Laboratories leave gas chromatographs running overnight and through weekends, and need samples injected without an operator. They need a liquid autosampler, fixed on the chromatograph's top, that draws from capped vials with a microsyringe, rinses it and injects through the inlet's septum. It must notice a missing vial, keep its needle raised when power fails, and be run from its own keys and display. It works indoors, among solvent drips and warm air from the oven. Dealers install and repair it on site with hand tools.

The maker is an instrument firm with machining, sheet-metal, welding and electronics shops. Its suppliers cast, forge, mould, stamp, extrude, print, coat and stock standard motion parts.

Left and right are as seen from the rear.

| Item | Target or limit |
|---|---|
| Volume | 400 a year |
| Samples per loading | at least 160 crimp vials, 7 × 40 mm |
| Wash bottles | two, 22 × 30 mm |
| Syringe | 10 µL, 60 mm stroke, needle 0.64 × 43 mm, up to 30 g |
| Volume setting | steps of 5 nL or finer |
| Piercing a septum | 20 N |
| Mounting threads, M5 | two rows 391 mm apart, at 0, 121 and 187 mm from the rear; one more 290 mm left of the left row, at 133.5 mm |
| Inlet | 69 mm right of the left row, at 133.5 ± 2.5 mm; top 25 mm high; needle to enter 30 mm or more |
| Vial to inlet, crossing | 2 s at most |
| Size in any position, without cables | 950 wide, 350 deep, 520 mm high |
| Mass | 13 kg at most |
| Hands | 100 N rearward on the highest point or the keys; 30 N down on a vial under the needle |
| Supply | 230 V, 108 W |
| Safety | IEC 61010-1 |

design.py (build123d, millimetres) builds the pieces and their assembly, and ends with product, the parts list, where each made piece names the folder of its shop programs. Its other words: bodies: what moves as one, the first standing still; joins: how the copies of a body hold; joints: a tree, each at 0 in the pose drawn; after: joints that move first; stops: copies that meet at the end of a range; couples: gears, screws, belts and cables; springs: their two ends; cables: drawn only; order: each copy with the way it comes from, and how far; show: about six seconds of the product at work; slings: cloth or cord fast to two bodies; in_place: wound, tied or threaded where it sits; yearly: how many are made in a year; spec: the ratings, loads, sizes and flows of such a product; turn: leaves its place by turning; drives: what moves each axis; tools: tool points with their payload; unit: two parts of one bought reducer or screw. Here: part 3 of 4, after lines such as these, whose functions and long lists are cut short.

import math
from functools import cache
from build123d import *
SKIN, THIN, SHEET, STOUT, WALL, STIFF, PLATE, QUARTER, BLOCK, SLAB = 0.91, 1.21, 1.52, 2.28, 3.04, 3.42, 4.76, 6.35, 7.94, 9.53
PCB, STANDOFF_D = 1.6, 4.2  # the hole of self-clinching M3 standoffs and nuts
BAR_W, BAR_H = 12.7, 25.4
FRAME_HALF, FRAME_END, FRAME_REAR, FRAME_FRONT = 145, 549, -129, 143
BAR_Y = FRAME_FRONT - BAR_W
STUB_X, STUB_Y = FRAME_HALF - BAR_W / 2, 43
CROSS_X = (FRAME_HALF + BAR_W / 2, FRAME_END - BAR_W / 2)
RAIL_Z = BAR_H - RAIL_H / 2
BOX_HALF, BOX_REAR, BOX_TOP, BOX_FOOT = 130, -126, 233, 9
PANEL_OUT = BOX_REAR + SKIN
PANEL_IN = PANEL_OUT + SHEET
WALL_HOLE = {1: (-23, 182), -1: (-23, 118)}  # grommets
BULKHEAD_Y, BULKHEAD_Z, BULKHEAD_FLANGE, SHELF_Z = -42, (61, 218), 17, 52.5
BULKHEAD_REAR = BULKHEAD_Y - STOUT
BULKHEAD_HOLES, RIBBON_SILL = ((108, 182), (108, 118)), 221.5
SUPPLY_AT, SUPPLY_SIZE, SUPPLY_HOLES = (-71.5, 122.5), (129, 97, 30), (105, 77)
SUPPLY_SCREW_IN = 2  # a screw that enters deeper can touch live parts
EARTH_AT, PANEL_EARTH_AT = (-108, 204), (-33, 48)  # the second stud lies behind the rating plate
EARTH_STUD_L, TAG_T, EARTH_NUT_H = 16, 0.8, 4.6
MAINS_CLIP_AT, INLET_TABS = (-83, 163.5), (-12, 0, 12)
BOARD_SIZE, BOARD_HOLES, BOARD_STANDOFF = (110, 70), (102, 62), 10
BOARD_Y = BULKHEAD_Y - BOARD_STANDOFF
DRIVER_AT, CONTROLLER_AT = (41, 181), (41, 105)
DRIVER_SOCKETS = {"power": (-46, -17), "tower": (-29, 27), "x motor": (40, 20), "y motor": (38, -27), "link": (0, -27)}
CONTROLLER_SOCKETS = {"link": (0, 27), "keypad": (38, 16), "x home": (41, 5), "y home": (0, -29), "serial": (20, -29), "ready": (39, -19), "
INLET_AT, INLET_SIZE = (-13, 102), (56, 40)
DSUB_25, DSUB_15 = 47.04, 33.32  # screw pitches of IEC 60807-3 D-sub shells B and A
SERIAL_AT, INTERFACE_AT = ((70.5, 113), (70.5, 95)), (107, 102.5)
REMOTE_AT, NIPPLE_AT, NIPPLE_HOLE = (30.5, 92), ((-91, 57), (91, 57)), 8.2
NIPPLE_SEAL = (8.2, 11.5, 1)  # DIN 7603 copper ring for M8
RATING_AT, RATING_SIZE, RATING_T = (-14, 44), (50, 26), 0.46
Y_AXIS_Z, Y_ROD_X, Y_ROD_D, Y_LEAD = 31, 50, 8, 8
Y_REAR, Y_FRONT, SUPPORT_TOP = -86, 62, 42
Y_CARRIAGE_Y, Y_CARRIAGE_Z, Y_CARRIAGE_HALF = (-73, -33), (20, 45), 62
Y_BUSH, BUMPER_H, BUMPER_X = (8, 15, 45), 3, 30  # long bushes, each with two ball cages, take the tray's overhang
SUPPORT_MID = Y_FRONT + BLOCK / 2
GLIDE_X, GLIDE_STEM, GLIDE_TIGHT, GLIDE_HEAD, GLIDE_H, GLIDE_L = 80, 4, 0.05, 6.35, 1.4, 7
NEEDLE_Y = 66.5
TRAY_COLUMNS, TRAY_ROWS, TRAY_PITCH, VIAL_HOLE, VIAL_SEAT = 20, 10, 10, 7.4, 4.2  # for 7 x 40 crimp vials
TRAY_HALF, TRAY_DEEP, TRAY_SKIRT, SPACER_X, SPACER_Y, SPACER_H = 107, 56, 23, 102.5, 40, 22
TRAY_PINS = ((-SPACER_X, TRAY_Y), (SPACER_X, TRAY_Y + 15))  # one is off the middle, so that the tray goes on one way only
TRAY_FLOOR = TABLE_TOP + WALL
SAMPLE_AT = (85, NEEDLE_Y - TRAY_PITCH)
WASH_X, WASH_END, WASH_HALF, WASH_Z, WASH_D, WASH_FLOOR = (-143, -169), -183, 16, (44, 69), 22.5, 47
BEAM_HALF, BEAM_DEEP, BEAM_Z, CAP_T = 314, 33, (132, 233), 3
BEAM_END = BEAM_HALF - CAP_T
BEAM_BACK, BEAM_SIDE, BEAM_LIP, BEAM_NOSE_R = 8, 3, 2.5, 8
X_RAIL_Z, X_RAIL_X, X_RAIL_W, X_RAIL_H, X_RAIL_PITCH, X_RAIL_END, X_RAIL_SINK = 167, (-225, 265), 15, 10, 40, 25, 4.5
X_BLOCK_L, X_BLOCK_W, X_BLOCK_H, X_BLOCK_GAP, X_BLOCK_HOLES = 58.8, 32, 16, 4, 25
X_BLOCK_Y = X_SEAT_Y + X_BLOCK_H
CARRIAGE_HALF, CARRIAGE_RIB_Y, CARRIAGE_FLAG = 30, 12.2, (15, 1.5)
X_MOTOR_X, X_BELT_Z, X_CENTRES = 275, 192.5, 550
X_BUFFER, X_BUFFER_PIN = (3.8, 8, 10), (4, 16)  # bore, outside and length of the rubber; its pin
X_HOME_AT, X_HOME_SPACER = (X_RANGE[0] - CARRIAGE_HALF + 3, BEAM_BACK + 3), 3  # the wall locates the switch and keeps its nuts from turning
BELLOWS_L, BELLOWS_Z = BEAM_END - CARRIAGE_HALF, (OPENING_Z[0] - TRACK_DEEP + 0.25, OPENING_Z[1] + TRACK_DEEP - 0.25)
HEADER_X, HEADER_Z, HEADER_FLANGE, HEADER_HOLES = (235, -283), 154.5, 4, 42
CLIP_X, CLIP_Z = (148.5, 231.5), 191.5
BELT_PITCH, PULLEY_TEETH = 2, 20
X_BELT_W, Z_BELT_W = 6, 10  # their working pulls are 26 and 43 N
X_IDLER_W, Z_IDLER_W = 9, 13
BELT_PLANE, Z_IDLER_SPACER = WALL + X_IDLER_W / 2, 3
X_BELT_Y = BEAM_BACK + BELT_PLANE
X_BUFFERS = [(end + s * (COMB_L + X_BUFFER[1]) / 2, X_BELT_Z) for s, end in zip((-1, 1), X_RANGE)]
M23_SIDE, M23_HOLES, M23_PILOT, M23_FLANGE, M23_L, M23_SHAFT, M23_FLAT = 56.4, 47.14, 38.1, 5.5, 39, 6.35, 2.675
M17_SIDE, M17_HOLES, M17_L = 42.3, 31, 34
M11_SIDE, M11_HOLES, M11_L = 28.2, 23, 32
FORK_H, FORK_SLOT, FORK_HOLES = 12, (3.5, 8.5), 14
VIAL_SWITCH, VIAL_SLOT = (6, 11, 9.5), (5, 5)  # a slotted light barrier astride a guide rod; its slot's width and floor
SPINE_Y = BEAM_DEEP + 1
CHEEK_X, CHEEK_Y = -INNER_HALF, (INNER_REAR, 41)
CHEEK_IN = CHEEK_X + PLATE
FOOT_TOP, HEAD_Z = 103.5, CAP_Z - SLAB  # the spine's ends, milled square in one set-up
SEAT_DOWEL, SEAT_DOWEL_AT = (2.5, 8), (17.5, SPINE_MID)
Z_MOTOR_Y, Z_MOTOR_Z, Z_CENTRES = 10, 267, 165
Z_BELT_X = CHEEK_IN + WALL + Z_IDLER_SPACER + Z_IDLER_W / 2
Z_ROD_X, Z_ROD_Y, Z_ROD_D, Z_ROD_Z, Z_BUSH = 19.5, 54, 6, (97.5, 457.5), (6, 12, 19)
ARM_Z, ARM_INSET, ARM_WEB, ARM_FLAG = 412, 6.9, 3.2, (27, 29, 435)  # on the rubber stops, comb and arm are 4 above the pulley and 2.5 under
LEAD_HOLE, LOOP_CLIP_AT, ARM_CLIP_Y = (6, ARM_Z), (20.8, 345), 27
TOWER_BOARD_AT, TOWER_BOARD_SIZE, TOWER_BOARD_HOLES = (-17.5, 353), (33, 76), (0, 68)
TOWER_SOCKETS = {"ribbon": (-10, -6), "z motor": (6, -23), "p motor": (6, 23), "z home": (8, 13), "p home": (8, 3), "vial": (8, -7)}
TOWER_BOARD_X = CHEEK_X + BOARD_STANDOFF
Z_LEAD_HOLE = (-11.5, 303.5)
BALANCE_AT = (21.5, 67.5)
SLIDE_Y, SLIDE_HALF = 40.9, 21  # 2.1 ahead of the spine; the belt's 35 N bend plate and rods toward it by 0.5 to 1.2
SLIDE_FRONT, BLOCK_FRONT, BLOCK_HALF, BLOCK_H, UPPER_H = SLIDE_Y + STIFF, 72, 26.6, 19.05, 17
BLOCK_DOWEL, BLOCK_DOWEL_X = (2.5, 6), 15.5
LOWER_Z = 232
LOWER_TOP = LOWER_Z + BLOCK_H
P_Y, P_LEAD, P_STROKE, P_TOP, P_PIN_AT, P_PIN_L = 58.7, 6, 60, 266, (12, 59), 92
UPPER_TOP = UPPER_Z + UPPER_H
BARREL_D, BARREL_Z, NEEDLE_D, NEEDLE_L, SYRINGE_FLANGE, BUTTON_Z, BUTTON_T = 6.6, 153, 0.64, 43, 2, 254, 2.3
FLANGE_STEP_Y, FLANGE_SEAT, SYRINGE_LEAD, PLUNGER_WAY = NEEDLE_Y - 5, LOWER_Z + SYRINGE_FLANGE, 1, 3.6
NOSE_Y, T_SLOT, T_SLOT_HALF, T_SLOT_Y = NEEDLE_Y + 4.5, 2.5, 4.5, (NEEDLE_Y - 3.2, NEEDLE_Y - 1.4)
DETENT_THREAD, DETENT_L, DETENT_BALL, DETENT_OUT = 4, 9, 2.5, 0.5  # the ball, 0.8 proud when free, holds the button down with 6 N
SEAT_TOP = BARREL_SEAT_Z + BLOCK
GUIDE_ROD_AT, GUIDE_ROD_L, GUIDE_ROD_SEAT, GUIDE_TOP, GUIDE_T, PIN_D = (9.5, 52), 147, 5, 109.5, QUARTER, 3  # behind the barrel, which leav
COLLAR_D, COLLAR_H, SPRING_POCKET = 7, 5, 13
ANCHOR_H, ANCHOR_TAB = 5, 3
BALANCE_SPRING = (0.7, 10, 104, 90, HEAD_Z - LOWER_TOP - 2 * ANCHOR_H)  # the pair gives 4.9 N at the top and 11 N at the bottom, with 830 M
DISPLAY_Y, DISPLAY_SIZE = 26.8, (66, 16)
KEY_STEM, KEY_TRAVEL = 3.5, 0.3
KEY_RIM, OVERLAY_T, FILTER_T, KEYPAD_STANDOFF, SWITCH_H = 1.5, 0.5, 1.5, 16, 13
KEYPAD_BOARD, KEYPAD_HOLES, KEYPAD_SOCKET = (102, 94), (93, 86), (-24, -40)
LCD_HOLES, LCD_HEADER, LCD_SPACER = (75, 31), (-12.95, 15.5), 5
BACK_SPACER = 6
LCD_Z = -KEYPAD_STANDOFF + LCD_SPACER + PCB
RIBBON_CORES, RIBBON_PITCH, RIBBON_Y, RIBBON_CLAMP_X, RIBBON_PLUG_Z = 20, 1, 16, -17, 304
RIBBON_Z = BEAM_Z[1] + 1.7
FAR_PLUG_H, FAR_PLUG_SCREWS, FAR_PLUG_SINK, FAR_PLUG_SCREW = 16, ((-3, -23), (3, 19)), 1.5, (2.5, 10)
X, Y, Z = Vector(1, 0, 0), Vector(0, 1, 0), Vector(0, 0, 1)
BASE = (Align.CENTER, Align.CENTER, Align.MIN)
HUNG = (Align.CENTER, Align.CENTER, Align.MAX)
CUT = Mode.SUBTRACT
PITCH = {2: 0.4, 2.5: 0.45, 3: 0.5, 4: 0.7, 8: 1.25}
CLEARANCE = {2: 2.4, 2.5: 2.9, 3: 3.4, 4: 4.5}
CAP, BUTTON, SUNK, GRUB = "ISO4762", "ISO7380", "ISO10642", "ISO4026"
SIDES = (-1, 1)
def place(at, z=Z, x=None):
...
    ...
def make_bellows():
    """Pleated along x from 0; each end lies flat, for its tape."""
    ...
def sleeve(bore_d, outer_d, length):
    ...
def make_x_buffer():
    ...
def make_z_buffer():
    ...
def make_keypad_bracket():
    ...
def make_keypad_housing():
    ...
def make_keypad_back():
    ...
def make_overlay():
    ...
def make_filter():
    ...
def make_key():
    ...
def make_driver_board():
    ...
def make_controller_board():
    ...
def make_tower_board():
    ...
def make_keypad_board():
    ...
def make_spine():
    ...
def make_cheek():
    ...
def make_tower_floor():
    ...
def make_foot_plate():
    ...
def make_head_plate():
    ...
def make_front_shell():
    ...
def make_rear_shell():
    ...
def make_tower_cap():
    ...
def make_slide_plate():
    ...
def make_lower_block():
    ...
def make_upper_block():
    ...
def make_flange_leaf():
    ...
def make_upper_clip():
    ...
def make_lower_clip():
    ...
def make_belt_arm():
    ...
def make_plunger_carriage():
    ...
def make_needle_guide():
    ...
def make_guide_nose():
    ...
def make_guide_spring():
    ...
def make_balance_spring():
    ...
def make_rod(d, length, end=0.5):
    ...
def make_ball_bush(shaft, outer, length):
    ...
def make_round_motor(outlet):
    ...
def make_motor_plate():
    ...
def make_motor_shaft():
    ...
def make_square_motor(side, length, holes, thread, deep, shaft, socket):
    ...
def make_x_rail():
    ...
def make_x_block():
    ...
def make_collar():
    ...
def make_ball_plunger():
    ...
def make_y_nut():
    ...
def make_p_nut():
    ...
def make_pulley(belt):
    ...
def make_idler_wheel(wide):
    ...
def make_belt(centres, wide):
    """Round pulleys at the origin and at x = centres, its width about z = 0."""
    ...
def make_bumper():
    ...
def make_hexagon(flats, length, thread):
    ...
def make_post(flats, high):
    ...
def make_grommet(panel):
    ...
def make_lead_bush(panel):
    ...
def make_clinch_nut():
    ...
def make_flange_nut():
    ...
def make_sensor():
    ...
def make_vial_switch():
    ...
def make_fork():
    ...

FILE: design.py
def make_supply():
    length, width, high = SUPPLY_SIZE
    edge, first = length / 2 - 17, 3 - width / 2
    with BuildPart() as supply:
        prism("Y", -width / 2, width / 2, outline((-length / 2, 0), (length / 2, 0), (length / 2, 4), (edge, 4), (edge, high), (-length / 2, high)))
        prism("X", edge, edge + 15, oblong(first, first + 66.5, 0, 17))
        with Locations(*[(edge + 7.5, first + 9.5 * k, 0) for k in range(8)]):
            Box(15, 1.5, 25, align=BASE)
        with Locations(*[(edge + 8.5, first + 9.5 * (k + 0.5), 17) for k in range(7)]):
            Cylinder(3.3, 2.5, align=BASE)
        with Locations((-8.5, 0, high)):
            with GridLocations(8, 1, 12, 1):
                Box(3, 76, 2, mode=CUT)
        bore("Z", 0, 3.5, 3, *grid((0, 0), SUPPLY_HOLES))
    return supply.part


@cache
def make_receptacle():
    with BuildPart() as receptacle:  # covers a 4.8 tab of the inlet wholly; the wire leaves along +y
        prism("Z", -10, 0, oblong(-2.2, 2.2, -4, 10, 1))
        Box(0.78, 4.8, 7, align=HUNG, mode=CUT)
    return receptacle.part


def make_ring_terminal():
    with BuildPart() as terminal:
        Cylinder(4, TAG_T, align=BASE)
        prism("X", 0, 6, oblong(-1.7, 1.7, 0, TAG_T))
        with Locations(place((5.5, 0, 2.15), X)):
            Cylinder(2.15, 10, align=BASE)
        Hole(2.15)
    return terminal.part


def make_inlet():
    """Mounted from behind: z = 0 is the panel's inner face, +z is outside."""
    (w, h), face = INLET_SIZE, SHEET + 3
    with BuildPart() as inlet:
        prism("Z", -28, face, window((0, 0), INLET_SIZE, 1))
        prism("Z", -5, 0, oblong(-w / 2 - 2, w / 2 + 2, -h / 2 - 9, h / 2 + 2, 2))
        bore("Z", 0, -5, 3, *pair(21, -25))
        prism("Z", face - 16.5, face, outline((0, -17), (24.6, -17), (24.6, -5.4), (19.6, -0.4), (5, -0.4), (0, -5.4)), CUT)  # IEC 60320 C14
        with Locations((5.3, -10.7, face - 17), (19.3, -10.7, face - 17), (12.3, -6.7, face - 17)):
            Box(2, 4, 15.5, align=BASE)
        prism("Z", face - 1, face, oblong(-1, 25, 3, 17), CUT)  # fuse drawer
        prism("Z", face - 1, face, oblong(0, 24, 4, 16))
        prism("Z", face - 1, face, oblong(-23, -8, -12, 12), CUT)  # rocker switch
        prism("X", -22, -9, outline((-11, face - 1), (11, face - 1), (11, face + 3), (0, face + 0.8), (-11, face + 0.3)))
        with Locations(*[(x, 0, -28) for x in INLET_TABS]):
            Box(0.8, 4.8, 7, align=HUNG)
    return inlet.part


def d_shape(long, high):
    return mirrored((long / 2 - 0.18 * high, -high / 2, high / 4), (long / 2, high / 2, high / 4))


@cache
def make_d_socket(pitch):
    """Mounted from behind: z = 0 is the panel's inner face."""
    with BuildPart() as socket:
        prism("Z", -4, 0, window((0, 0), (pitch + 6, 12.5), 1))
        prism("Z", -10, 6, d_shape(pitch - 8.5, 8))
        prism("Z", 0, 6, d_shape(pitch - 9.5, 7), CUT)
        bore("Z", 0, -4, 3, *pair(pitch / 2, 0))
    return socket.part


@cache
def make_d_insulator(pitch):
    count = round((pitch - 11) / 2.77)
    with BuildPart() as insulator:
        prism("Z", 0, 6, d_shape(pitch - 9.5, 7))
        with Locations(*[((k - (count - 1 - row) / 2) * 2.77, 1.42 - 2.84 * row, 6) for row in (0, 1) for k in range(count - row)]):
            Box(1, 1, 3, align=HUNG, mode=CUT)
    return insulator.part


def make_d_plug():
    """z = 0 is the top of the jack posts; the cable leaves along +z."""
    with BuildPart() as plug:
        prism("Y", -8, 8, mirrored((20.5, 1.2), (20.5, 7), (13.5, 7), (13.5, 22, 4), (6, 34, 2), (6, 38)))
        prism("Z", -3, 1.2, d_shape(DSUB_15 - 6.7, 9.6))
        prism("Z", -3, 0, d_shape(DSUB_15 - 8.4, 8.1), CUT)
        Cone(4.5, 3.5, 46, align=BASE)
        with Locations(*pair(DSUB_15 / 2, 0)):  # thumb screws
            with Locations((0, 0, -3.5)):
                Cylinder(1.5, 28, align=BASE)
            Cylinder(2.2, 1.2, align=BASE)
            with Locations((0, 0, 16)):
                Cylinder(2.8, 12, align=BASE)
    return plug.part


def make_far_plug():
    with BuildPart() as plug:
        prism("Z", 0, FAR_PLUG_H, mirrored((20, -32, 2), (20, 16, 4), (8, 32, 2)))
        chamfer(plug.faces().filter_by(Plane.XY).edges(), 1.2)
        bore("Z", FAR_PLUG_H, FAR_PLUG_H - FAR_PLUG_SINK, 5, *FAR_PLUG_SCREWS)
        bore("Z", FAR_PLUG_H, 3, FAR_PLUG_SCREW[0], *FAR_PLUG_SCREWS)
    return plug.part


def make_cable_tie():
    with BuildPart() as tie:
        prism("Z", -2, 2, oblong(-6, 6, 0, 24, 5))
        prism("Z", -2, 2, oblong(-4.8, 4.8, 1.2, 22.8, 3.8), CUT)
        prism("Z", -3, 3, oblong(-11, -5, 13, 19, 1))
    return tie.part


def make_remote_socket():
    with BuildPart() as socket:
        prism("Z", 0, 4, window((0, 0), (16, 15), 2))
        turned((0, -10), (4, -10), (4, 1), (5.5, 1), (5.5, 9), (4, 9), (4, 5), (0, 5))
    return socket.part


@cache
def make_nipple():
    with BuildPart() as nipple:  # for a cooled tray; without that option a dome nut on a copper ring blanks it inside the box
        add(make_hexagon(10, 3, 3))
        turned((1.5, -9), (4, -9), (4, 1), (3.5, 1), (3.5, 16), (3, 18), (1.5, 18))
    return nipple.part


@cache
def make_dome_nut():
    with BuildPart() as nut:  # DIN 1587 M8
        add(make_hexagon(13, 6.4, 8))
        turned((4, 6.4), (6.15, 6.4), (6.15, 16, 6), (0, 16), (0, 9.6), (4, 9.6))
    return nut.part


@cache
def make_nipple_cap():
    with BuildPart() as cap:
        turned((3.3, 3), (5.5, 3), (5.5, 21, 2), (0, 21), (0, 18), (3.3, 18))
    return cap.part


@cache
def make_header():
    with BuildPart() as header:  # latching header with its plug in
        prism("Z", 0, HEADER_FLANGE, window((0, 0), (50, 13), 2))
        prism("Z", 0, 10, window((0, 0), (35, 11), 1))
        for side in SIDES:
            prism("Y", -2.5, 2.5, outline(*[(side * u, v) for u, v in ((14, 10), (17.5, 10), (17.5, 23), (15, 25), (12.5, 25), (12.5, 22))]))
        bore("Z", 0, HEADER_FLANGE, CLEARANCE[3], *pair(HEADER_HOLES / 2, 0))
        turned((2.5, 0), (3.9, 0), (3.9, -BEAM_BACK), (2.5, -BEAM_BACK))  # lines the hole in the beam
    return header.part


def make_ribbon_tail():
    with BuildPart() as tail:
        prism("X", -12, 12, folded(1, (-1, 10), (-1, 17), (-13, 29), (-44, 35), (-44, 12), (-25, -4), radius=5))
    return tail.part


@cache
def make_cable_clip():
    with BuildPart() as clip:
        prism("Z", 0, 1.5, window((0, 0), (13, 21), 1.5))
        prism("X", -4.5, 4.5, outline((-5.5, 1), (5.5, 1), (5.5, 9, 3), (-5.5, 9, 3)))
        bore("X", -4.5, 4.5, 5.4, (0, 4.5))
    return clip.part


@cache
def make_lead_clip():
    with BuildPart() as clip:
        prism("Z", 0, 1, window((0, 0), (10, 14), 1.5))
        prism("X", -4, 4, outline((-3.6, 1), (3.6, 1), (3.6, 7, 3), (-3.6, 7, 3)))
        bore("X", -4, 4, 4.2, (0, 3.5))
    return clip.part


def make_ribbon_clamp():
    with BuildPart() as clamp:
        prism("Z", 0, 3.4, window((0, 0), (9, 26), 1.5))
        prism("X", -5, 5, window((0, RIBBON_Z - BEAM_Z[1]), (RIBBON_CORES * RIBBON_PITCH + 0.6, RIBBON_PITCH + 0.2)), CUT)
    return clamp.part


def make_ribbon_plug():
    with BuildPart() as plug:
        prism("Z", 0, 3.5, window((0, 0), (38, 11), 2))
        prism("Z", 0, 11, window((0, 0), (24.5, 10), 1))
        bore("Z", 0, 3.5, CLEARANCE[3], *pair(15.5, 0))
    return plug.part


def make_display():
    with BuildPart() as display:
        prism("Z", -PCB, 0, window((0, 0), (80, 36)))
        prism("Z", 0, 7.6, window((0, 0), (71.3, 24.3)))
        prism("Z", 7.1, 7.6, window((0, 0), (64.5, 14)), CUT)
        prism("Z", -PCB - LCD_SPACER, -PCB, window(LCD_HEADER, (40.6, 2.5)))  # pin header
        bore("Z", 0, -PCB, 2.5, *grid((0, 0), LCD_HOLES))
    return display.part


@cache
def make_key_switch():
    with BuildPart() as switch:
        Box(6, 6, 3.5, align=BASE)
        bore("Z", 3.5, 2.5 - KEY_TRAVEL, KEY_STEM + 0.1, (0, 0))
    return switch.part


@cache
def make_anchor():
    plug = BALANCE_SPRING[1] / 2 - BALANCE_SPRING[0] + 0.05
    with BuildPart() as anchor:
        turned((0, -5), (1.5, -5), (1.5, 0), (3.5, 0), (3.5, 2), (1.5, 2), (1.5, 3.5), (plug, 3.5), (plug, 7), (plug - 1, 8), (0, 8))
        for side in SIDES:
            prism("Z", 3.5, 8, window((side * (ANCHOR_TAB + plug) / 2, 0), (plug, 2 * plug)), CUT)  # the flats either side of the eye
        bore("X", -plug, plug, 1.6, (0, ANCHOR_H + 0.5))  # the eye that takes the spring's hook
    return anchor.part

def make_syringe_barrel():
    top, r = FLANGE_SEAT - BARREL_Z, BARREL_D / 2
    with BuildPart() as barrel:
        turned((0, 0), (r - 1, 0), (r, 1), (r, top), (1.03, top), (1.03, top - 3), (0.28, top - 3), (0.28, 6), (0, 6))
        prism("Z", top - SYRINGE_FLANGE, top, window((0, 0), (14, 8), 3))
        bore("Z", top, top - 3, 2.06, (0, 0))
    return barrel.part


def make_needle():
    with BuildPart() as needle:
        turned((0.06, -NEEDLE_L), (0.15, -NEEDLE_L), (NEEDLE_D / 2, 1 - NEEDLE_L), (NEEDLE_D / 2, 0), (0.06, 0))  # cone point
    return needle.part


def make_syringe_plunger():
    button, shoulder = BUTTON_Z - BARREL_Z, FLANGE_SEAT - BARREL_Z - 2
    with BuildPart() as plunger:
        turned((0, 6.1), (0.25, 6.1), (0.25, shoulder), (1, shoulder), (1, button), (3, button), (3, button + BUTTON_T), (0, button + BUTTON_T))
    return plunger.part


@cache
def make_vial(d, high, tip):
    r, neck = d / 2, 0.4 * d
    with BuildPart() as vial:
        turned((0, 0), (r - tip, 0), (r, 2 * tip), (r, high - 8), (neck, high - 6), (neck, high - 0.5), (neck - 0.7, high - 0.5), (neck - 0.7, high - 6.3), (r - 0.8, high - 8.3),
               (r - 0.8, 2 * tip + 1), (0, 1.5))
    return vial.part


@cache
def make_vial_cap(d, high):
    neck = 0.4 * d
    with BuildPart() as cap:
        turned((neck, high - 5), (neck + 0.8, high - 5), (neck + 0.8, high), (neck / 2, high), (neck / 2, high - 0.5), (neck, high - 0.5))
    return cap.part


SAMPLE_VIAL, WASH_VIAL = (7, 40, 2.5), (22, 30, 0.5)
SAMPLE = Pos(*SAMPLE_AT, TRAY_FLOOR - (VIAL_SEAT - SAMPLE_VIAL[0] + 2 * SAMPLE_VIAL[2]))
SYRINGE = Pos(0, NEEDLE_Y, BARREL_Z)
FAR_PLUG = Pos(279, -94, 0) * Rot(0, 0, -152)
TIE, COIL_R = Pos(213, -173, 0) * Rot(0, 0, 24) * Rot(90, 0, 0), 46
GUIDE_RODS = pair(*GUIDE_ROD_AT)


def on_panel(at, face=PANEL_OUT, x=X):
    return place((at[0], face, at[1]), -Y, x)


# ---------------------------------------------------------------- words of the product's description


def made(folder, material, finish, **more):
    return {"folder": folder, "material": material, "finish": finish, **more}


def bought(name, finish, material, grams, *threads, **more):
    return {"bought": name, "finish": finish, "material": material, "grams": grams, **({"threads": list(threads)} if threads else {}), **more}


def thread(d, start, end, male=False):
    return {"male": male, "d": d, "pitch": PITCH[d], "from": list(start), "to": list(end)}


def tapped(d, mouth, end, *centres):
    return [thread(d, (*c, mouth), (*c, end)) for c in centres]


def xyz(*point):
    return [round(v, 3) + 0.0 for v in Vector(*point)]


def each(name, count=None):
    return [f"{name}-{k + 1}" for k in range(count or len(SCREWS[name].places))]


def first(*names):
    return [f"{name}-1" for name in names]


def screws(*names):
    return [copy for name in names for copy in each(name)]


def join(how, copies, *others):
    return [[copy, other, how] for copy in copies for other in others]


def put(copies, way=Z, travel=40):
    return {"put": [copies] if isinstance(copies, str) else copies, "from": xyz(way), "travel": travel}


def drive_in(*names):
    """The steps that drive groups of screws, one for each side that they come from."""
    steps = {}
    for name in names:
        for copy, at in zip(each(name), SCREWS[name].places):
            steps.setdefault((name, *xyz(at.z_axis.direction)), []).append(copy)
    return [put(copies, Vector(*way), SCREWS[name].length + 1) for (name, *way), copies in steps.items()]


def group(name, start, *steps):
    return {"group": name, "steps": [{"put": [start] if isinstance(start, str) else start}, *steps]}


def cable(d, finish, *runs):
    """A cable through points; each run is a body and the points that it carries."""
    bodies, points = zip(*[(body, Vector(p)) for body, *way in runs for p in way])
    ways = [(b - a).normalized() for a, b in zip(points, points[1:])]
    return {"d": d, "finish": finish, "through": [[body, xyz(p), xyz((a + b).normalized())] for body, p, a, b in zip(bodies, points, [ways[0], *ways], [*ways, ways[-1]])]}


def plugged(board, socket, along=0):
    """A lead's first two points: on its socket's pad, and above the plug."""
    at, sockets = {"driver": (DRIVER, DRIVER_SOCKETS), "controller": (CONTROLLER, CONTROLLER_SOCKETS), "tower": (TOWER_BOARD, TOWER_SOCKETS)}[board]
    u, v = sockets[socket]
    return [(at * Pos(u + along, v, PCB + high)).position for high in (1, 9)]


def on_supply(number):
    """A lead's first two points at the supply's terminal: 0 and 1 are V+, 2 and 3 V-, 4 earth, 5 neutral, 6 live."""
    return [(SUPPLY * Pos(SUPPLY_SIZE[0] / 2 - 8.5, 3 - SUPPLY_SIZE[1] / 2 + 9.5 * (number + 0.5), high)).position for high in (19.5, 29)]


def ribbon_core(k):
    off = (k - (RIBBON_CORES - 1) / 2) * RIBBON_PITCH
    pad, plug = plugged("driver", "tower", off)
    x, y = pad.X, RIBBON_Y + off
    return cable(RIBBON_PITCH, "black plastic",
                 ("frame", pad, plug, (x, -63, 218), (x, -54, 224), (x, -20, 225), (x, -9, 229.5), (x, -1, RIBBON_Z), (x - 3.5, y - 2, RIBBON_Z),
                  *[(along, y, RIBBON_Z) for along in (RIBBON_CLAMP_X + 6, RIBBON_CLAMP_X - 6, -113, -128)], (-138, y, 244), (-160, y, 278)),
                 ("tower", (-185, y, 326), (-180, y, 348), (-156, y, 359), (-110, y, 340), (-54, y, 310), (CHEEK_X - 11, y, RIBBON_PLUG_Z)))


def slide_lead(socket, along, corner, *way):
    """From the tower board to the spine's clip, in a hanging loop to the belt arm's clip, and through the slide plate's bush; corner is its place in the bundle."""
    (pad, plug), (a, b) = plugged("tower", socket, along), [0.85 * side for side in corner]
    x, y, z, arm = LOOP_CLIP_AT[0] + a, SPINE_Y - 3.5 + b, LOOP_CLIP_AT[1], ARM_X[1] + 3.5 + a
    return cable(1.6, "grey plastic", ("tower", pad, plug, (8, pad.Y, pad.Z + 2), (x, 2 - b, z + 29 + b), (x, 22 + b, z + 25 + b), (x, y, z + 6), (x, y, z - 6),
                                       (x - 2, y - 3, z - 24 - b), (14 + a, 16, z - 35 - b), (9 + a, 6 - b, z - 18)),
                 ("slide", (6 + a, 6 - b, ARM_Z - 22), (arm + 1, 13 - b, ARM_Z - 4 + b), *[(arm, ARM_CLIP_Y + s * 4, ARM_Z + b) for s in SIDES],
                  (4 + a, SLIDE_Y, ARM_Z + b), (5 + a, SLIDE_FRONT + 2, ARM_Z + b), *way))


def mains_lead(colour, number, tab, side):
    """Live or neutral in its sleeve, from the supply's terminal through the clip on its lid to a tab of the inlet."""
    (x, z), y, end = MAINS_CLIP_AT, MAINS_CLIP.position.Y - 4.5, RECEPTACLES[tab]
    return cable(2.6, colour, ("frame", on_supply(number)[0], on_supply(number)[1] - Z, *[(x + 1.35 * side, y, z + dz) for dz in (5, -5)], (x + 8 + side, -83, 145 + side),
                               (-48, -88, 134 + 1.5 * side), *[(end * Pos(dx, high, -5)).position for dx, high in ((-2, 20), (0, 10))]))


def floor_coil(turns, d):
    """The spare length of the interface cable, in loose turns that meet in the tie."""
    points = []
    for k in range(6 * turns + 1):
        angle, shrink = math.radians(60 * k), 1 - 0.09 * (k // 6)
        points.append((TIE * Pos(COIL_R * shrink * (1 - math.cos(angle)), d / 2 + 1.5 + d * k / 6, -0.85 * COIL_R * shrink * math.sin(angle))).position)
    return points


SCREWS = {
    "Frame screw": FRAME_SCREWS, "Rail screw": RAIL_SCREWS, "Support screw": SUPPORT_SCREWS, "Base screw": BASE_SCREWS, "Apron screw": APRON_SCREWS,
    "Y motor screw": Y_MOTOR_SCREWS, "Y rod set screw": Y_ROD_SCREWS, "Y nut screw": Y_NUT_SCREWS, "Table screw": TABLE_SCREWS,
    "Tray floor screw": TRAY_FLOOR_SCREWS, "Tray top screw": TRAY_TOP_SCREWS, "Wash holder screw": WASH_SCREWS, "Bulkhead screw": BULKHEAD_SCREWS,
    "Shelf screw": SHELF_SCREWS, "Supply screw": SUPPLY_SCREWS, "Board screw": BOARD_SCREWS, "Inlet screw": INLET_SCREWS, "Panel screw": PANEL_SCREWS, "Hem screw": HEM_SCREWS,
    "Roof screw": ROOF_SCREWS, "Beam screw": BEAM_SCREWS, "End cap screw": CAP_SCREWS, "X motor screw": X_MOTOR_SCREWS, "Z motor screw": Z_MOTOR_SCREWS,
    "Pulley set screw": PULLEY_SCREWS, "X rail screw": X_RAIL_SCREWS, "Carriage screw": CARRIAGE_SCREWS, "X idler screw": X_IDLER_SCREW, "Z idler screw": Z_IDLER_SCREW,
    "X clamp screw": X_CLAMP_SCREWS, "Z clamp screw": Z_CLAMP_SCREWS, "X tension screw": X_TENSION_SCREW, "Z tension screw": Z_TENSION_SCREW,
    "X comb screw": X_COMB_SCREWS, "Z comb screw": Z_COMB_SCREWS, "Header screw": HEADER_SCREWS, "X sensor screw": X_SENSOR_SCREWS,
    "Y sensor screw": Y_SENSOR_SCREWS, "Z sensor screw": Z_SENSOR_SCREWS, "P sensor screw": P_SENSOR_SCREW, "Vial sensor screw": VIAL_SENSOR_SCREW,
    "Bracket screw": BRACKET_SCREWS, "Keypad screw": KEYPAD_SCREWS, "Keypad back screw": BACK_SCREWS, "Display screw": LCD_SCREWS,
    "Spine screw": SPINE_SCREWS, "Foot screw": FOOT_SCREWS, "Head screw": HEAD_SCREWS, "Cheek screw": CHEEK_SCREWS, "Floor screw": FLOOR_SCREWS,
    "Z rod set screw": Z_ROD_SCREWS, "Tower board screw": TOWER_BOARD_SCREWS, "Plug screw": PLUG_SCREWS, "Cover side screw": COVER_SIDE_SCREWS,
    "Cover top screw": COVER_TOP_SCREWS, "Block screw": BLOCK_SCREWS, "Clip screw": CLIP_SCREWS, "Arm screw": ARM_SCREWS,
    "Cover foot screw": COVER_FOOT_SCREWS, "Leaf screw": LEAF_SCREWS, "Collar set screw": COLLAR_SCREWS, "Guide set screw": GUIDE_SCREWS,
    "P motor screw": P_MOTOR_SCREWS, "P nut screw": P_NUT_SCREWS}
BRIGHT_SCREWS = {"Cover top screw": "stainless steel", "Guide set screw": "stainless steel", "Frame screw": "zinc steel", "X motor screw": "zinc steel"}

SUPPLY = place((SUPPLY_AT[0], BULKHEAD_REAR, SUPPLY_AT[1]), -Y, Z)
DRIVER, CONTROLLER = on_panel(DRIVER_AT, BOARD_Y), on_panel(CONTROLLER_AT, BOARD_Y)
TOWER_BOARD = place((TOWER_BOARD_X, *TOWER_BOARD_AT), X, Y)
EARTH_STUDS = [on_panel(EARTH_AT, BULKHEAD_Y), place((PANEL_EARTH_AT[0], PANEL_OUT, PANEL_EARTH_AT[1]), Y, -X)]
# The inlet's earth lies on the bulkhead under a nut of its own; the supply's follows under a second nut
EARTH_TAGS = [EARTH_STUDS[0] * Pos(0, 0, STOUT) * Rot(0, 0, 50), EARTH_STUDS[0] * Pos(0, 0, STOUT + TAG_T + EARTH_NUT_H), EARTH_STUDS[1] * Pos(0, 0, SHEET)]
RECEPTACLES = [on_panel(INLET_AT, PANEL_IN) * Pos(x, 0, -28) for x in INLET_TABS]
MAINS_CLIP = on_panel(MAINS_CLIP_AT, BULKHEAD_REAR - SUPPLY_SIZE[2], Z)
LEAD_CLIPS = [on_panel(LOOP_CLIP_AT, SPINE_Y, Z), place((ARM_X[1], ARM_CLIP_Y, ARM_Z), X, Y)]
HEADERS = [on_panel((x, HEADER_Z), 0) for x in HEADER_X]
KEY_Z = SWITCH_H - KEYPAD_STANDOFF
IDLERS = [X_IDLER * Pos(0, 0, WALL), Z_IDLER * Pos(0, 0, WALL + Z_IDLER_SPACER) * Rot(0, 0, 180 / PULLEY_TEETH)]  # the Z belt has an odd number of teeth

AL, AL_SHEET, STAINLESS, ACETAL = "aluminium 6061-T6", "aluminium 5052-H32", "stainless steel 304", "acetal (POM)"
PALE, WHITE, BLACK, BRUSHED = "#cfccc2 anodised aluminium", "white paint", "#1c1c1c anodised aluminium", "brushed stainless steel"
STEPPER_23 = "stepper motor NEMA 23 round, 39 long, 1.8 deg, 0.39 N m, 24 V 1 A"
STEPPER_17 = "stepper motor NEMA 17 x 34 with lead screw Tr8x8 cut to 150 and nut, 0.26 N m, 24 V 1.3 A"
STEPPER_11 = "stepper motor NEMA 11 with lead screw Tr6x6 and anti-backlash nut, flying leads, 0.06 N m, 24 V 0.67 A"
IDLER = "toothed idler pulley 2 mm x 20 with two ball bearings, bore 4"
WIDE_IDLER = "toothed idler pulley 2 mm x 20 for a 10 mm belt, with two ball bearings, bore 4"
PULLEY_THREADS = [thread(3, xyz(way * 8 + Z * 3.5), xyz(way * (M23_SHAFT / 2) + Z * 3.5)) for way in (X, Y)]
SYRINGE_10 = "microsyringe 10 uL, needle 23s 0.64 x 43"
X_GUIDE = "profile rail and carriage miniature 15, long, 490 long, 6.37 kN"
SWITCH = "tactile switch 6 x 6 x 13, 12 V 50 mA, with return dome"
KEY_PARTS = list(zip(each("White key", 4) + each("Blue key", 4), each("Switch stem", 8), each("Key switch", 8)))
HEADER = "latching header with plug, 10 ways"
D_25, D_15, MULTIPOLE = "D-sub socket, 25 ways", "D-sub socket, 15 ways", "multipole plug with hood, for the chromatograph"

if __name__ == "__main__":
    assembly = Compound(children=[
        Pos(0, BAR_Y + BAR_W / 2, 0) * make_front_bar(),  # Front bar-1
        *[Pos(x, 0, 0) * make_cross_bar() for x in CROSS_X],  # Cross bar
        Pos(STUB_X, 0, 0) * make_stub(),  # Stub-1
        Pos(-STUB_X, 0, 0) * make_left_stub(),  # Left stub-1
        *[Pos(s * STUB_X, 0, 0) * make_ledge() for s in SIDES],  # Ledge
        Pos(0, FRAME_REAR, 0) * make_rear_strip(),  # Rear strip-1
        *[Pos(s * BOX_HALF, 0, RAIL_Z) * Rot(0, 90 - 90 * s, 0) * make_foot_rail() for s in SIDES],  # Foot rail
        *FRAME_SCREWS.washers(),  # Frame washer
        Location() * make_left_wall(),  # Left wall-1
        Location() * make_right_wall(),  # Right wall-1
        *[place((s * BOX_HALF, *WALL_HOLE[s]), X * s) * make_grommet(WALL) for s in SIDES],  # Wall grommet
        Location() * make_base(),  # Base-1
        Location() * make_bulkhead(),  # Bulkhead-1
        *[at * make_grommet(STOUT) for at in seats("Y", BULKHEAD_Y, 1, *BULKHEAD_HOLES)],  # Bulkhead grommet
        *[at * sleeve(3, STANDOFF_D, BOARD_STANDOFF) for at in seats("Y", BULKHEAD_Y, -1, *BOARD_POSTS)],  # Board standoff
        *[at * make_clinch_nut() for at in BULKHEAD_NUTS],  # Bulkhead nut
        *[at * make_rod(4, EARTH_STUD_L, 0.4) for at in EARTH_STUDS],  # Earth stud
        *[at * make_ring_terminal() for at in EARTH_TAGS],  # Earth ring terminal
        *[at * Pos(0, 0, TAG_T) * make_flange_nut() for at in EARTH_TAGS],  # Earth nut
        SUPPLY * make_supply(),  # Power supply-1
        DRIVER * make_driver_board(),  # Driver board-1
        CONTROLLER * make_controller_board(),  # Controller board-1
        Location() * make_rear_panel(),  # Rear panel-1
        behind(HEM_MIDDLE, SKIN + SHEET) * make_clinch_nut(),  # Hem nut-1
        on_panel(RATING_AT) * make_rating_plate(),  # Rating plate-1
        on_panel(INLET_AT, PANEL_IN) * make_inlet(),  # Mains inlet-1
        *[at * make_receptacle() for at in RECEPTACLES],  # Receptacle
        *[on_panel(at, PANEL_IN) * make_d_socket(DSUB_25) for at in SERIAL_AT],  # Serial socket
        on_panel(INTERFACE_AT, PANEL_IN, Z) * make_d_socket(DSUB_15),  # Interface socket-1
        *[on_panel(at, PANEL_IN) * make_d_insulator(DSUB_25) for at in SERIAL_AT],  # Serial insulator
        on_panel(INTERFACE_AT, PANEL_IN, Z) * make_d_insulator(DSUB_15),  # Interface insulator-1
        *[on_panel(at) * make_post(4.75, 5) for at in JACK_POSTS],  # Jack post
        on_panel(INTERFACE_AT, PANEL_OUT - 5, Z) * make_d_plug(),  # Interface plug-1
        FAR_PLUG * make_far_plug(),  # Far plug-1
        *[FAR_PLUG * Pos(*at, FAR_PLUG_H - FAR_PLUG_SINK) * make_screw(BUTTON, *FAR_PLUG_SCREW) for at in FAR_PLUG_SCREWS],  # Far plug screw
        TIE * make_cable_tie(),  # Cable tie-1
        on_panel(REMOTE_AT) * make_remote_socket(),  # Remote socket-1
        *[on_panel(at) * make_nipple() for at in NIPPLE_AT],  # Nipple
        *[on_panel(at) * make_nipple_cap() for at in NIPPLE_AT],  # Nipple cap
        *[at * make_hexagon(13, 4, 8) for at in seats("Y", PANEL_IN, 1, REMOTE_AT)],  # Panel nut
        *[at * sleeve(*NIPPLE_SEAL) for at in seats("Y", PANEL_IN, 1, *NIPPLE_AT)],  # Nipple seal
        *[at * make_dome_nut() for at in seats("Y", PANEL_IN + NIPPLE_SEAL[2], 1, *NIPPLE_AT)],  # Blanking nut
        Location() * make_hood(),  # Hood-1

        Location() * make_rear_support(),  # Rear support-1
        Location() * make_front_support(),  # Front support-1
        Y_MOTOR * make_square_motor(M17_SIDE, M17_L, M17_HOLES, 3, 4.5, Y_ROD_D, socket=True),  # Y motor-1
        *Y_MOTOR_SCREWS.washers(),  # Y motor washer
        Y_MOTOR * Pos(0, 0, -7.9) * make_rod(Y_ROD_D, 158),  # Y lead screw-1
        place((0, Y_CARRIAGE_Y[1], Y_AXIS_Z), Y, X) * make_y_nut(),  # Y nut-1
        *[at * make_rod(Y_ROD_D, 156) for at in seats("Y", Y_REAR, 1, *pair(Y_ROD_X, Y_AXIS_Z))],  # Y rod
        *[at * make_ball_bush(*Y_BUSH) for at in seats("Y", (sum(Y_CARRIAGE_Y) + Y_BUSH[2]) / 2, -1, *pair(Y_ROD_X, Y_AXIS_Z))],  # Y bush
        *[at * make_bumper() for y, out in ((Y_REAR + BLOCK, -1), (Y_FRONT, 1)) for at in seats("Y", y, out, *pair(BUMPER_X, Y_AXIS_Z))],  # Y bumper
        Location() * make_tray_carriage(),  # Tray carriage-1
        Location() * make_apron(),  # Apron-1
        *[Pos(s * GLIDE_X, SUPPORT_MID, SUPPORT_TOP + SHEET) * make_glide() for s in SIDES],  # Glide
        Location() * make_table(),  # Table-1
        *[Pos(*at, Y_CARRIAGE_Z[1]) * make_rod(4, 8, 0.4) for at in TRAY_PINS],  # Tray pin
        Location() * make_tray_floor(),  # Tray floor-1
        *[Pos(*at, TRAY_FLOOR) * make_hexagon(5.5, SPACER_H, 3) for at in SPACERS],  # Tray spacer
        Location() * make_tray_top(),  # Tray top-1
        SAMPLE * make_vial(*SAMPLE_VIAL),  # Sample vial-1
        SAMPLE * make_vial_cap(*SAMPLE_VIAL[:2]),  # Sample cap-1
        Location() * make_wash_holder(),  # Wash holder-1
        *[Pos(x, NEEDLE_Y, WASH_FLOOR) * make_vial(*WASH_VIAL) for x in WASH_X],  # Wash vial
        *[Pos(x, NEEDLE_Y, WASH_FLOOR) * make_vial_cap(*WASH_VIAL[:2]) for x in WASH_X],  # Wash cap

        Location() * make_beam(),  # Beam-1
        Location() * make_motor_end_cap(),  # Motor end cap-1
        Location() * make_idler_end_cap(),  # Idler end cap-1
        Location() * make_x_rail(),  # X rail-1
        Location() * make_x_block(),  # X block-1
        *[at * make_rod(*X_BUFFER_PIN, 0.4) for at in seats("Y", BEAM_BACK + X_BUFFER[2], -1, *X_BUFFERS)],  # Buffer pin
        *[at * make_x_buffer() for at in seats("Y", BEAM_BACK, 1, *X_BUFFERS)],  # X buffer
        Location() * make_x_carriage(),  # X carriage-1
        X_MOTOR * make_round_motor(0),  # X motor-1
        X_MOTOR * make_motor_plate(),  # X motor plate-1
        X_MOTOR * make_motor_shaft(),  # X motor shaft-1
        X_PULLEY * make_pulley(X_BELT_W),  # Pulley-1
        *[at * make_idler_slide() for at in (X_IDLER, Z_IDLER)],  # Idler slide
        *X_CLAMP_SCREWS.washers(),  # X clamp washer
        *Z_CLAMP_SCREWS.washers(),  # Z clamp washer
        Z_IDLER * Pos(0, 0, WALL) * sleeve(4.2, 7, Z_IDLER_SPACER),  # Idler spacer-1
        IDLERS[0] * sleeve(4.1, 6.5, X_IDLER_W),  # Idler hub-1
        IDLERS[0] * make_idler_wheel(X_IDLER_W),  # Idler wheel-1
        X_COMB * make_belt_comb(),  # Belt comb-1
        X_MOTOR * Pos(0, 0, X_BELT_Y) * make_belt(X_CENTRES, X_BELT_W),  # X belt-1
        *[Pos(x, 0, BELLOWS_Z[0]) * make_bellows() for x in (-BEAM_END, CARRIAGE_HALF)],  # Bellows
        *[at * make_header() for at in HEADERS],  # Header
        HEADERS[0] * make_ribbon_tail(),  # Ribbon tail-1
        *[at * make_cable_clip() for at in (*[on_panel((x, CLIP_Z), 0) for x in CLIP_X], MAINS_CLIP)],  # Cable clip
        Pos(RIBBON_CLAMP_X, RIBBON_Y, BEAM_Z[1]) * make_ribbon_clamp(),  # Ribbon clamp-1
        P_SENSOR * make_sensor(),  # Sensor-1
        VIAL_SENSOR * make_vial_switch(),  # Vial switch-1
        *[at * make_fork() for at in FORKS],  # Home switch
        *[behind(at, 0) * sleeve(3.2, 5, X_HOME_SPACER) for at in FORK_FEET[0]],  # Switch spacer
        *[at * Pos(0, 0, FORK_SLOT[0]) * make_hexagon(5.5, 2.4, 3) for at in FORK_FEET[0]],  # Switch nut

        Location() * make_keypad_bracket(),  # Keypad bracket-1
        *[at * make_clinch_nut() for at in BRACKET_NUTS],  # Bracket nut
        KEYPAD * make_keypad_housing(),  # Keypad housing-1
        KEYPAD * make_overlay(),  # Overlay-1
        KEYPAD * Pos(0, DISPLAY_Y, 0) * make_filter(),  # Display filter-1
        *[KEYPAD * Pos(*at, KEY_Z) * make_key() for at in KEYS[:4]],  # White key

        *[KEYPAD * Pos(*at, KEY_Z) * make_key() for at in KEYS[4:]],  # Blue key
        *[KEYPAD * at * sleeve(3, STANDOFF_D, KEYPAD_STANDOFF) for at in seats("Z", 0, -1, *grid((0, 0), KEYPAD_HOLES))],  # Keypad standoff
        KEYPAD * Pos(0, 0, -KEYPAD_STANDOFF - PCB) * make_keypad_board(),  # Keypad board-1
        *[KEYPAD * Pos(*at, -KEYPAD_STANDOFF) * make_key_switch() for at in KEYS],  # Key switch
        *[KEYPAD * Pos(*at, 2.5 - KEYPAD_STANDOFF) * make_rod(KEY_STEM, SWITCH_H - 2.5, 0.2) for at in KEYS],  # Switch stem
        *[KEYPAD * Pos(*at, -KEYPAD_STANDOFF) * sleeve(2.2, 4, LCD_SPACER) for at in LCD_POSTS],  # Display spacer
        *[behind(at, LCD_SPACER + 2 * PCB) * make_hexagon(4, 1.6, 2) for at in LCD_SCREWS.places],  # Display nut
        KEYPAD * Pos(0, DISPLAY_Y, LCD_Z) * make_display(),  # Display-1
        *[KEYPAD * at * make_post(5, BACK_SPACER) for at in seats("Z", -KEYPAD_STANDOFF - PCB, -1, *grid((0, 0), KEYPAD_HOLES))],  # Keypad post
        KEYPAD * make_keypad_back(),  # Keypad back-1

        Location() * make_spine(),  # Spine-1
        *[at * make_rod(PIN_D, 10, 0.3) for at in seats("Y", SPINE_Y - 6, 1, *SPINE_DOWELS)],  # Spine dowel
        *[Pos(*at, end - SEAT_DOWEL[1] / 2) * make_rod(*SEAT_DOWEL, 0.3) for end in (FOOT_TOP, HEAD_Z) for at in pair(*SEAT_DOWEL_AT)],  # Seat dowel
        Location() * make_cheek(),  # Cheek-1
        Location() * make_tower_floor(),  # Tower floor-1
        Location() * make_foot_plate(),  # Foot plate-1
        Location() * make_head_plate(),  # Head plate-1
        Z_MOTOR * make_round_motor(-60),  # Z motor-1
        Z_MOTOR * make_motor_plate(),  # Z motor plate-1
        Z_MOTOR * make_motor_shaft(),  # Z motor shaft-1
        place((Z_BELT_X, Z_MOTOR_Y, Z_MOTOR_Z), X, Z) * make_belt(Z_CENTRES, Z_BELT_W),  # Z belt-1
        Z_PULLEY * make_pulley(Z_BELT_W),  # Z pulley-1
        IDLERS[1] * sleeve(4.1, 6.5, Z_IDLER_W),  # Z idler hub-1
        IDLERS[1] * make_idler_wheel(Z_IDLER_W),  # Z idler wheel-1
        Z_COMB * make_z_comb(),  # Z comb-1
        *[at * sleeve(3, STANDOFF_D, BOARD_STANDOFF) for at in seats("X", CHEEK_X, 1, *TOWER_POSTS)],  # Tower standoff
        TOWER_BOARD * make_tower_board(),  # Tower board-1
        place((CHEEK_X, RIBBON_Y, RIBBON_PLUG_Z), -X, Y) * make_ribbon_plug(),  # Ribbon plug-1
        *[Pos(s * Z_ROD_X, Z_ROD_Y, Z_ROD_Z[0]) * make_rod(Z_ROD_D, Z_ROD_Z[1] - Z_ROD_Z[0]) for s in SIDES],  # Z rod
        *[Pos(s * Z_ROD_X, Z_ROD_Y, FOOT_TOP) * make_z_buffer() for s in SIDES],  # Z buffer
        Pos(0, 44.5, HEAD_Z) * make_bumper(),  # Z bumper-1
        *[at * make_anchor() for at in ANCHORS.places],  # Spring anchor
        *[Pos(*at, LOWER_TOP + ANCHOR_H) * make_balance_spring() for at in pair(*BALANCE_AT)],  # Balance spring
        Location() * make_front_shell(),  # Front shell-1
        Location() * make_rear_shell(),  # Rear shell-1
        Location() * make_tower_cap(),  # Tower cap-1

        Location() * make_slide_plate(),  # Slide plate-1
        place((CHEEK_IN, *Z_LEAD_HOLE), X) * make_lead_bush(PLATE),  # Cheek bush-1
        place((LEAD_HOLE[0], SLIDE_FRONT, LEAD_HOLE[1]), Y) * make_lead_bush(STIFF),  # Slide bush-1
        *[at * make_lead_clip() for at in LEAD_CLIPS],  # Lead clip
        Location() * make_lower_block(),  # Lower block-1
        Location() * make_upper_block(),  # Upper block-1
        *[at * make_rod(*BLOCK_DOWEL, 0.3) for at in seats("Y", SLIDE_Y, 1, *LOWER_DOWELS, *UPPER_DOWELS)],  # Block dowel
        *[Pos(s * Z_ROD_X, Z_ROD_Y, z) * make_ball_bush(*Z_BUSH) for z in (LOWER_Z, UPPER_TOP - Z_BUSH[2]) for s in SIDES],  # Z bush
        Location() * make_flange_leaf(),  # Flange leaf-1
        Location() * make_belt_arm(),  # Belt arm-1
        Location() * make_upper_clip(),  # Upper clip-1
        Location() * make_lower_clip(),  # Lower clip-1
        *[Pos(*at, LOWER_TOP - 5.5) * make_rod(PIN_D, P_PIN_L, 0.3) for at in pair(*P_PIN_AT)],  # P rod
        P_MOTOR * make_square_motor(M11_SIDE, M11_L, M11_HOLES, 2.5, 3.5, 6, socket=False),  # P motor-1
        P_MOTOR * Pos(0, 0, -7.9) * make_rod(6, 100),  # P lead screw-1
        Pos(0, P_Y, P_TOP) * make_p_nut(),  # P nut-1
        Location() * make_plunger_carriage(),  # Plunger carriage-1
        Pos(0, NEEDLE_Y, BUTTON_Z + BUTTON_T + DETENT_OUT + DETENT_L) * make_ball_plunger(),  # Ball plunger-1
        SYRINGE * make_syringe_barrel(),  # Syringe barrel-1
        SYRINGE * make_needle(),  # Syringe needle-1
        SYRINGE * make_syringe_plunger(),  # Syringe plunger-1
        Location() * make_needle_guide(),  # Needle guide-1
        Pos(0, NEEDLE_Y, GUIDE_TOP - GUIDE_T) * make_guide_nose(),  # Guide nose-1
        *[Pos(*at, GUIDE_TOP - GUIDE_ROD_SEAT) * make_rod(PIN_D, GUIDE_ROD_L, 0.3) for at in GUIDE_RODS],  # Guide rod
        *[Pos(*at, SEAT_TOP) * make_collar() for at in GUIDE_RODS],  # Collar
        *[Pos(*at, SEAT_TOP + COLLAR_H) * make_guide_spring() for at in GUIDE_RODS],  # Guide spring

        *FRAME_SCREWS.copies(),  # Frame screw
        *RAIL_SCREWS.copies(),  # Rail screw
        *SUPPORT_SCREWS.copies(),  # Support screw
        *BASE_SCREWS.copies(),  # Base screw
        *APRON_SCREWS.copies(),  # Apron screw
        *Y_MOTOR_SCREWS.copies(),  # Y motor screw
        *Y_ROD_SCREWS.copies(),  # Y rod set screw
        *Y_NUT_SCREWS.copies(),  # Y nut screw
        *TABLE_SCREWS.copies(),  # Table screw
        *TRAY_FLOOR_SCREWS.copies(),  # Tray floor screw
        *TRAY_TOP_SCREWS.copies(),  # Tray top screw
        *WASH_SCREWS.copies(),  # Wash holder screw
        *BULKHEAD_SCREWS.copies(),  # Bulkhead screw
        *SHELF_SCREWS.copies(),  # Shelf screw
        *SUPPLY_SCREWS.copies(),  # Supply screw
        *BOARD_SCREWS.copies(),  # Board screw
        *INLET_SCREWS.copies(),  # Inlet screw
        *PANEL_SCREWS.copies(),  # Panel screw
        *HEM_SCREWS.copies(),  # Hem screw
        *ROOF_SCREWS.copies(),  # Roof screw
        *BEAM_SCREWS.copies(),  # Beam screw
        *CAP_SCREWS.copies(),  # End cap screw
        *X_MOTOR_SCREWS.copies(),  # X motor screw
        *Z_MOTOR_SCREWS.copies(),  # Z motor screw
        *PULLEY_SCREWS.copies(),  # Pulley set screw
        *X_RAIL_SCREWS.copies(),  # X rail screw
        *CARRIAGE_SCREWS.copies(),  # Carriage screw
        *X_IDLER_SCREW.copies(),  # X idler screw
        *Z_IDLER_SCREW.copies(),  # Z idler screw
        *X_CLAMP_SCREWS.copies(),  # X clamp screw
        *Z_CLAMP_SCREWS.copies(),  # Z clamp screw
        *X_TENSION_SCREW.copies(),  # X tension screw
        *Z_TENSION_SCREW.copies(),  # Z tension screw
        *X_COMB_SCREWS.copies(),  # X comb screw
        *Z_COMB_SCREWS.copies(),  # Z comb screw
        *HEADER_SCREWS.copies(),  # Header screw
        *X_SENSOR_SCREWS.copies(),  # X sensor screw
        *Y_SENSOR_SCREWS.copies(),  # Y sensor screw
        *Z_SENSOR_SCREWS.copies(),  # Z sensor screw
        *P_SENSOR_SCREW.copies(),  # P sensor screw
        *VIAL_SENSOR_SCREW.copies(),  # Vial sensor screw
        *BRACKET_SCREWS.copies(),  # Bracket screw
        *KEYPAD_SCREWS.copies(),  # Keypad screw
        *BACK_SCREWS.copies(),  # Keypad back screw
        *LCD_SCREWS.copies(),  # Display screw
        *SPINE_SCREWS.copies(),  # Spine screw
        *FOOT_SCREWS.copies(),  # Foot screw
        *HEAD_SCREWS.copies(),  # Head screw
        *CHEEK_SCREWS.copies(),  # Cheek screw
        *FLOOR_SCREWS.copies(),  # Floor screw
        *Z_ROD_SCREWS.copies(),  # Z rod set screw
        *TOWER_BOARD_SCREWS.copies(),  # Tower board screw
        *PLUG_SCREWS.copies(),  # Plug screw
        *COVER_SIDE_SCREWS.copies(),  # Cover side screw
        *COVER_TOP_SCREWS.copies(),  # Cover top screw
        *COVER_FOOT_SCREWS.copies(),  # Cover foot screw
        *BLOCK_SCREWS.copies(),  # Block screw
        *CLIP_SCREWS.copies(),  # Clip screw
        *LEAF_SCREWS.copies(),  # Leaf screw
        *COLLAR_SCREWS.copies(),  # Collar set screw
        *GUIDE_SCREWS.copies(),  # Guide set screw
        *ARM_SCREWS.copies(),  # Arm screw
        *P_MOTOR_SCREWS.copies(),  # P motor screw
        *P_NUT_SCREWS.copies(),  # P nut screw
    ])

product = {
    "name": "Gas chromatograph autosampler",
    "yearly": 400,
    "pieces": {
        "Front bar": made("front_bar", AL, WHITE),
        "Cross bar": made("cross_bar", AL, WHITE),
        "Stub": made("stub", AL, WHITE),
        "Left stub": made("left_stub", AL, WHITE),
        "Ledge": made("ledge", AL, WHITE),
        "Rear strip": made("rear_strip", AL, WHITE),
        "Foot rail": made("foot_rail", AL, BLACK),
        "Left wall": made("left_wall", AL_SHEET, PALE),
        "Right wall": made("right_wall", AL_SHEET, PALE),
        "Base": made("base", AL_SHEET, BLACK),
        "Bulkhead": made("bulkhead", AL_SHEET, "aluminium"),
        "Rear panel": made("rear_panel", AL_SHEET, PALE),
        "Rating plate": made("rating_plate", AL_SHEET, "#4a4a48 anodised aluminium"),
        "Hood": made("hood", STAINLESS, BRUSHED),
        "Rear support": made("rear_support", AL, "aluminium"),
        "Front support": made("front_support", AL, PALE),
        "Apron": made("apron", AL_SHEET, PALE),
        "Glide": made("glide", ACETAL, "white plastic"),
        "Tray carriage": made("tray_carriage", AL, "aluminium"),
        "Table": made("table", AL, BLACK),
        "Tray floor": made("tray_floor", AL_SHEET, BLACK),
        "Tray top": made("tray_top", AL_SHEET, PALE),
        "Wash holder": made("wash_holder", AL, PALE),
        "Beam": made("beam", "aluminium 6063-T6", PALE),
        "Motor end cap": made("motor_end_cap", AL, PALE),
        "Idler end cap": made("idler_end_cap", AL, PALE),
        "X carriage": made("x_carriage", AL, "aluminium"),
        "Idler slide": made("idler_slide", AL, "aluminium"),
        "Belt comb": made("belt_comb", AL, "aluminium"),
        "Bellows": made("bellows", "fabric", "black fabric", flexible=True),
        "X buffer": made("x_buffer", "rubber NBR", "black rubber"),
        "Z buffer": made("z_buffer", "rubber NBR", "black rubber"),
        "Keypad bracket": made("keypad_bracket", AL_SHEET, PALE),
        "Keypad housing": made("keypad_housing", AL_SHEET, PALE),
        "Keypad back": made("keypad_back", AL_SHEET, BLACK),
        "Overlay": made("overlay", "PET", "#c9c7bf plastic"),
        "Display filter": made("display_filter", "acrylic", "#3a1410 plastic"),
        "White key": made("key", "ABS", "white plastic"),
        "Blue key": made("key", "ABS", "#6f9be0 plastic"),
        "Driver board": made("driver_board", "FR4", "green"),
        "Controller board": made("controller_board", "FR4", "green"),
        "Keypad board": made("keypad_board", "FR4", "green"),
        "Tower board": made("tower_board", "FR4", "green"),
        "Spine": made("spine", AL, "aluminium"),
        "Cheek": made("cheek", AL, BLACK),
        "Tower floor": made("tower_floor", AL_SHEET, "aluminium"),
        "Foot plate": made("foot_plate", AL, "aluminium"),
        "Head plate": made("head_plate", AL, "aluminium"),
        "Front shell": made("front_shell", STAINLESS, BRUSHED),
        "Rear shell": made("rear_shell", STAINLESS, BRUSHED),
        "Tower cap": made("tower_cap", STAINLESS, BRUSHED),
        "Slide plate": made("slide_plate", AL, BLACK),
        "Lower block": made("lower_block", AL, "aluminium"),
        "Upper block": made("upper_block", AL, "aluminium"),
        "Belt arm": made("belt_arm", AL, "aluminium"),
        "Z comb": made("z_comb", AL, "aluminium"),
        "Upper clip": made("upper_clip", ACETAL, "white plastic"),
        "Lower clip": made("lower_clip", ACETAL, "white plastic"),
        "Plunger carriage": made("plunger_carriage", ACETAL, "white plastic", threads=tapped(DETENT_THREAD, P_TOP, BUTTON_Z + T_SLOT, (0, NEEDLE_Y))),
        "Flange leaf": made("flange_leaf", "stainless spring steel 301", "stainless steel"),
        "Needle guide": made("needle_guide", STAINLESS, "stainless steel"),
        "Guide nose": made("guide_nose", "stainless steel 303", "stainless steel"),
        "Guide spring": made("guide_spring", STAINLESS, "stainless steel"),
        "Balance spring": made("balance_spring", STAINLESS, "stainless steel"),

        **{f"{axis} motor": bought(STEPPER_23, "black paint", "steel", 430) for axis in "XZ"},
        **{f"{axis} motor plate": bought(STEPPER_23, "aluminium", "aluminium", 1) for axis in "XZ"},
        **{f"{axis} motor shaft": bought(STEPPER_23, "steel", "steel", 15) for axis in "XZ"},
        "Y motor": bought(STEPPER_17, "black paint", "steel", 220, *tapped(3, 0, -4.5, *grid((0, 0), (M17_HOLES, M17_HOLES)))),
        "Y lead screw": bought(STEPPER_17, "stainless steel", "stainless steel", 54),
        "Y nut": bought(STEPPER_17, "brass", "brass", 11),
        "P motor": bought(STEPPER_11, "black paint", "steel", 105, *tapped(2.5, 0, -3.5, *grid((0, 0), (M11_HOLES, M11_HOLES)))),
        "P lead screw": bought(STEPPER_11, "stainless steel", "stainless steel", 20),
        "P nut": bought(STEPPER_11, "brass", "brass", 4),
        "X rail": bought(X_GUIDE, "steel", "bearing steel", 519),
        "X block": bought(X_GUIDE, "steel", "bearing steel", 92,
                          *[thread(3, (x, X_BLOCK_Y, z), (x, X_BLOCK_Y - 4, z)) for x, z in grid((0, X_RAIL_Z), (X_BLOCK_HOLES, X_BLOCK_HOLES))]),
        "Y rod": bought("hardened ground shaft 8 h6 x 156", "steel", "hardened shaft steel", 62),
        "Z rod": bought("hardened ground shaft 6 h6 x 360", "steel", "hardened shaft steel", 80),
        "P rod": bought("ground stainless shaft 3 h6 x 92", "stainless steel", "stainless steel", 5),
        "Guide rod": bought("ground stainless shaft 3 h6 x 147", "stainless steel", "stainless steel", 8),
        "Collar": bought("set collar DIN 705 A 3, 7 x 5, M2", "stainless steel", "stainless steel", 1.2, thread(2, (0, COLLAR_D / 2, COLLAR_H / 2), (0, PIN_D / 2, COLLAR_H / 2))),
        "Ball plunger": bought("spring plunger with ball, M4 x 9, 4 to 9 N", "steel", "steel", 0.7, thread(DETENT_THREAD, (0, 0, 0), (0, 0, -DETENT_L), male=True)),
        "Y bush": bought("linear ball bush LM8LUU", "steel", "steel", 31),
        "Z bush": bought("linear ball bush LM6UU", "steel", "steel", 8),
        "Pulley": bought("timing pulley 2 mm x 20, bore 6.35", "aluminium", "aluminium", 5, *PULLEY_THREADS),
        "Z pulley": bought("timing pulley 2 mm x 20 for a 10 mm belt, bore 6.35", "aluminium", "aluminium", 6, *PULLEY_THREADS),
        "Idler hub": bought(IDLER, "steel", "steel", 2),
        "Idler wheel": bought(IDLER, "aluminium", "aluminium", 3),
        "Z idler hub": bought(WIDE_IDLER, "steel", "steel", 2.5),
        "Z idler wheel": bought(WIDE_IDLER, "aluminium", "aluminium", 4),
        "Idler spacer": bought("round spacer 4.2 x 7 x 3", "steel", "steel", 0.6),
        "X belt": bought("timing belt 2 mm x 6, endless, 1140 long", "black rubber", "rubber", 9, flexible=True),
        "Z belt": bought("timing belt 2 mm x 10, endless, 370 long", "black rubber", "rubber", 4.6, flexible=True),
        "Spring anchor": bought("extension spring anchor M3", "stainless steel", "stainless steel", 2.5, thread(3, (0, 0, 0), (0, 0, -5), male=True)),
        "Sensor": bought("reflective optical sensor 5 V 20 mA with lead and brass M3 insert", "black plastic", "plastic", 1, *tapped(3, 0, 5, (0, 0))),
        "Vial switch": bought("slotted optical switch, U type, slot 5, with Schmitt trigger, lead and brass M3 insert, 5 V 20 mA", "black plastic", "plastic", 1,
                              *tapped(3, 0, VIAL_SLOT[1], (0, 0))),
        "Home switch": bought("slotted optical switch, L type, slot 5, with amplifier and lead, 5 V 20 mA, repeats to 0.03", "black plastic", "plastic", 2),
        "Switch spacer": bought("round spacer 3.2 x 5 x 3", "aluminium", "aluminium", 0.2),
        "Power supply": bought("enclosed power supply 230 V to 24 V 4.5 A 108 W", "aluminium", "aluminium", 340, *tapped(3, 0, SUPPLY_SCREW_IN, *grid((0, 0), SUPPLY_HOLES))),
        "Mains inlet": bought("IEC C14 inlet with switch, 2 A fuse and filter, 250 V, flange with M3 nuts", "black plastic", "plastic", 75, *tapped(3, 0, -5, *pair(21, -25))),
        "Earth ring terminal": bought("crimp ring terminal M4", "tin", "copper", 1),
        "Receptacle": bought("crimp flag receptacle 4.8, fully insulated, 250 V", "blue plastic", "PA6", 1),
        "Serial socket": bought(D_25, "zinc steel", "steel", 12, *tapped(3, 0, -4, *pair(DSUB_25 / 2, 0))),
        "Interface socket": bought(D_15, "zinc steel", "steel", 9, *tapped(3, 0, -4, *pair(DSUB_15 / 2, 0))),
        "Serial insulator": bought(D_25, "black plastic", "plastic", 2),
        "Interface insulator": bought(D_15, "black plastic", "plastic", 1),
        "Jack post": bought("D-sub jack post M3", "nickel", "brass", 1, thread(3, (0, 0, 0), (0, 0, -5), male=True), *tapped(3, 5, 0.5, (0, 0))),
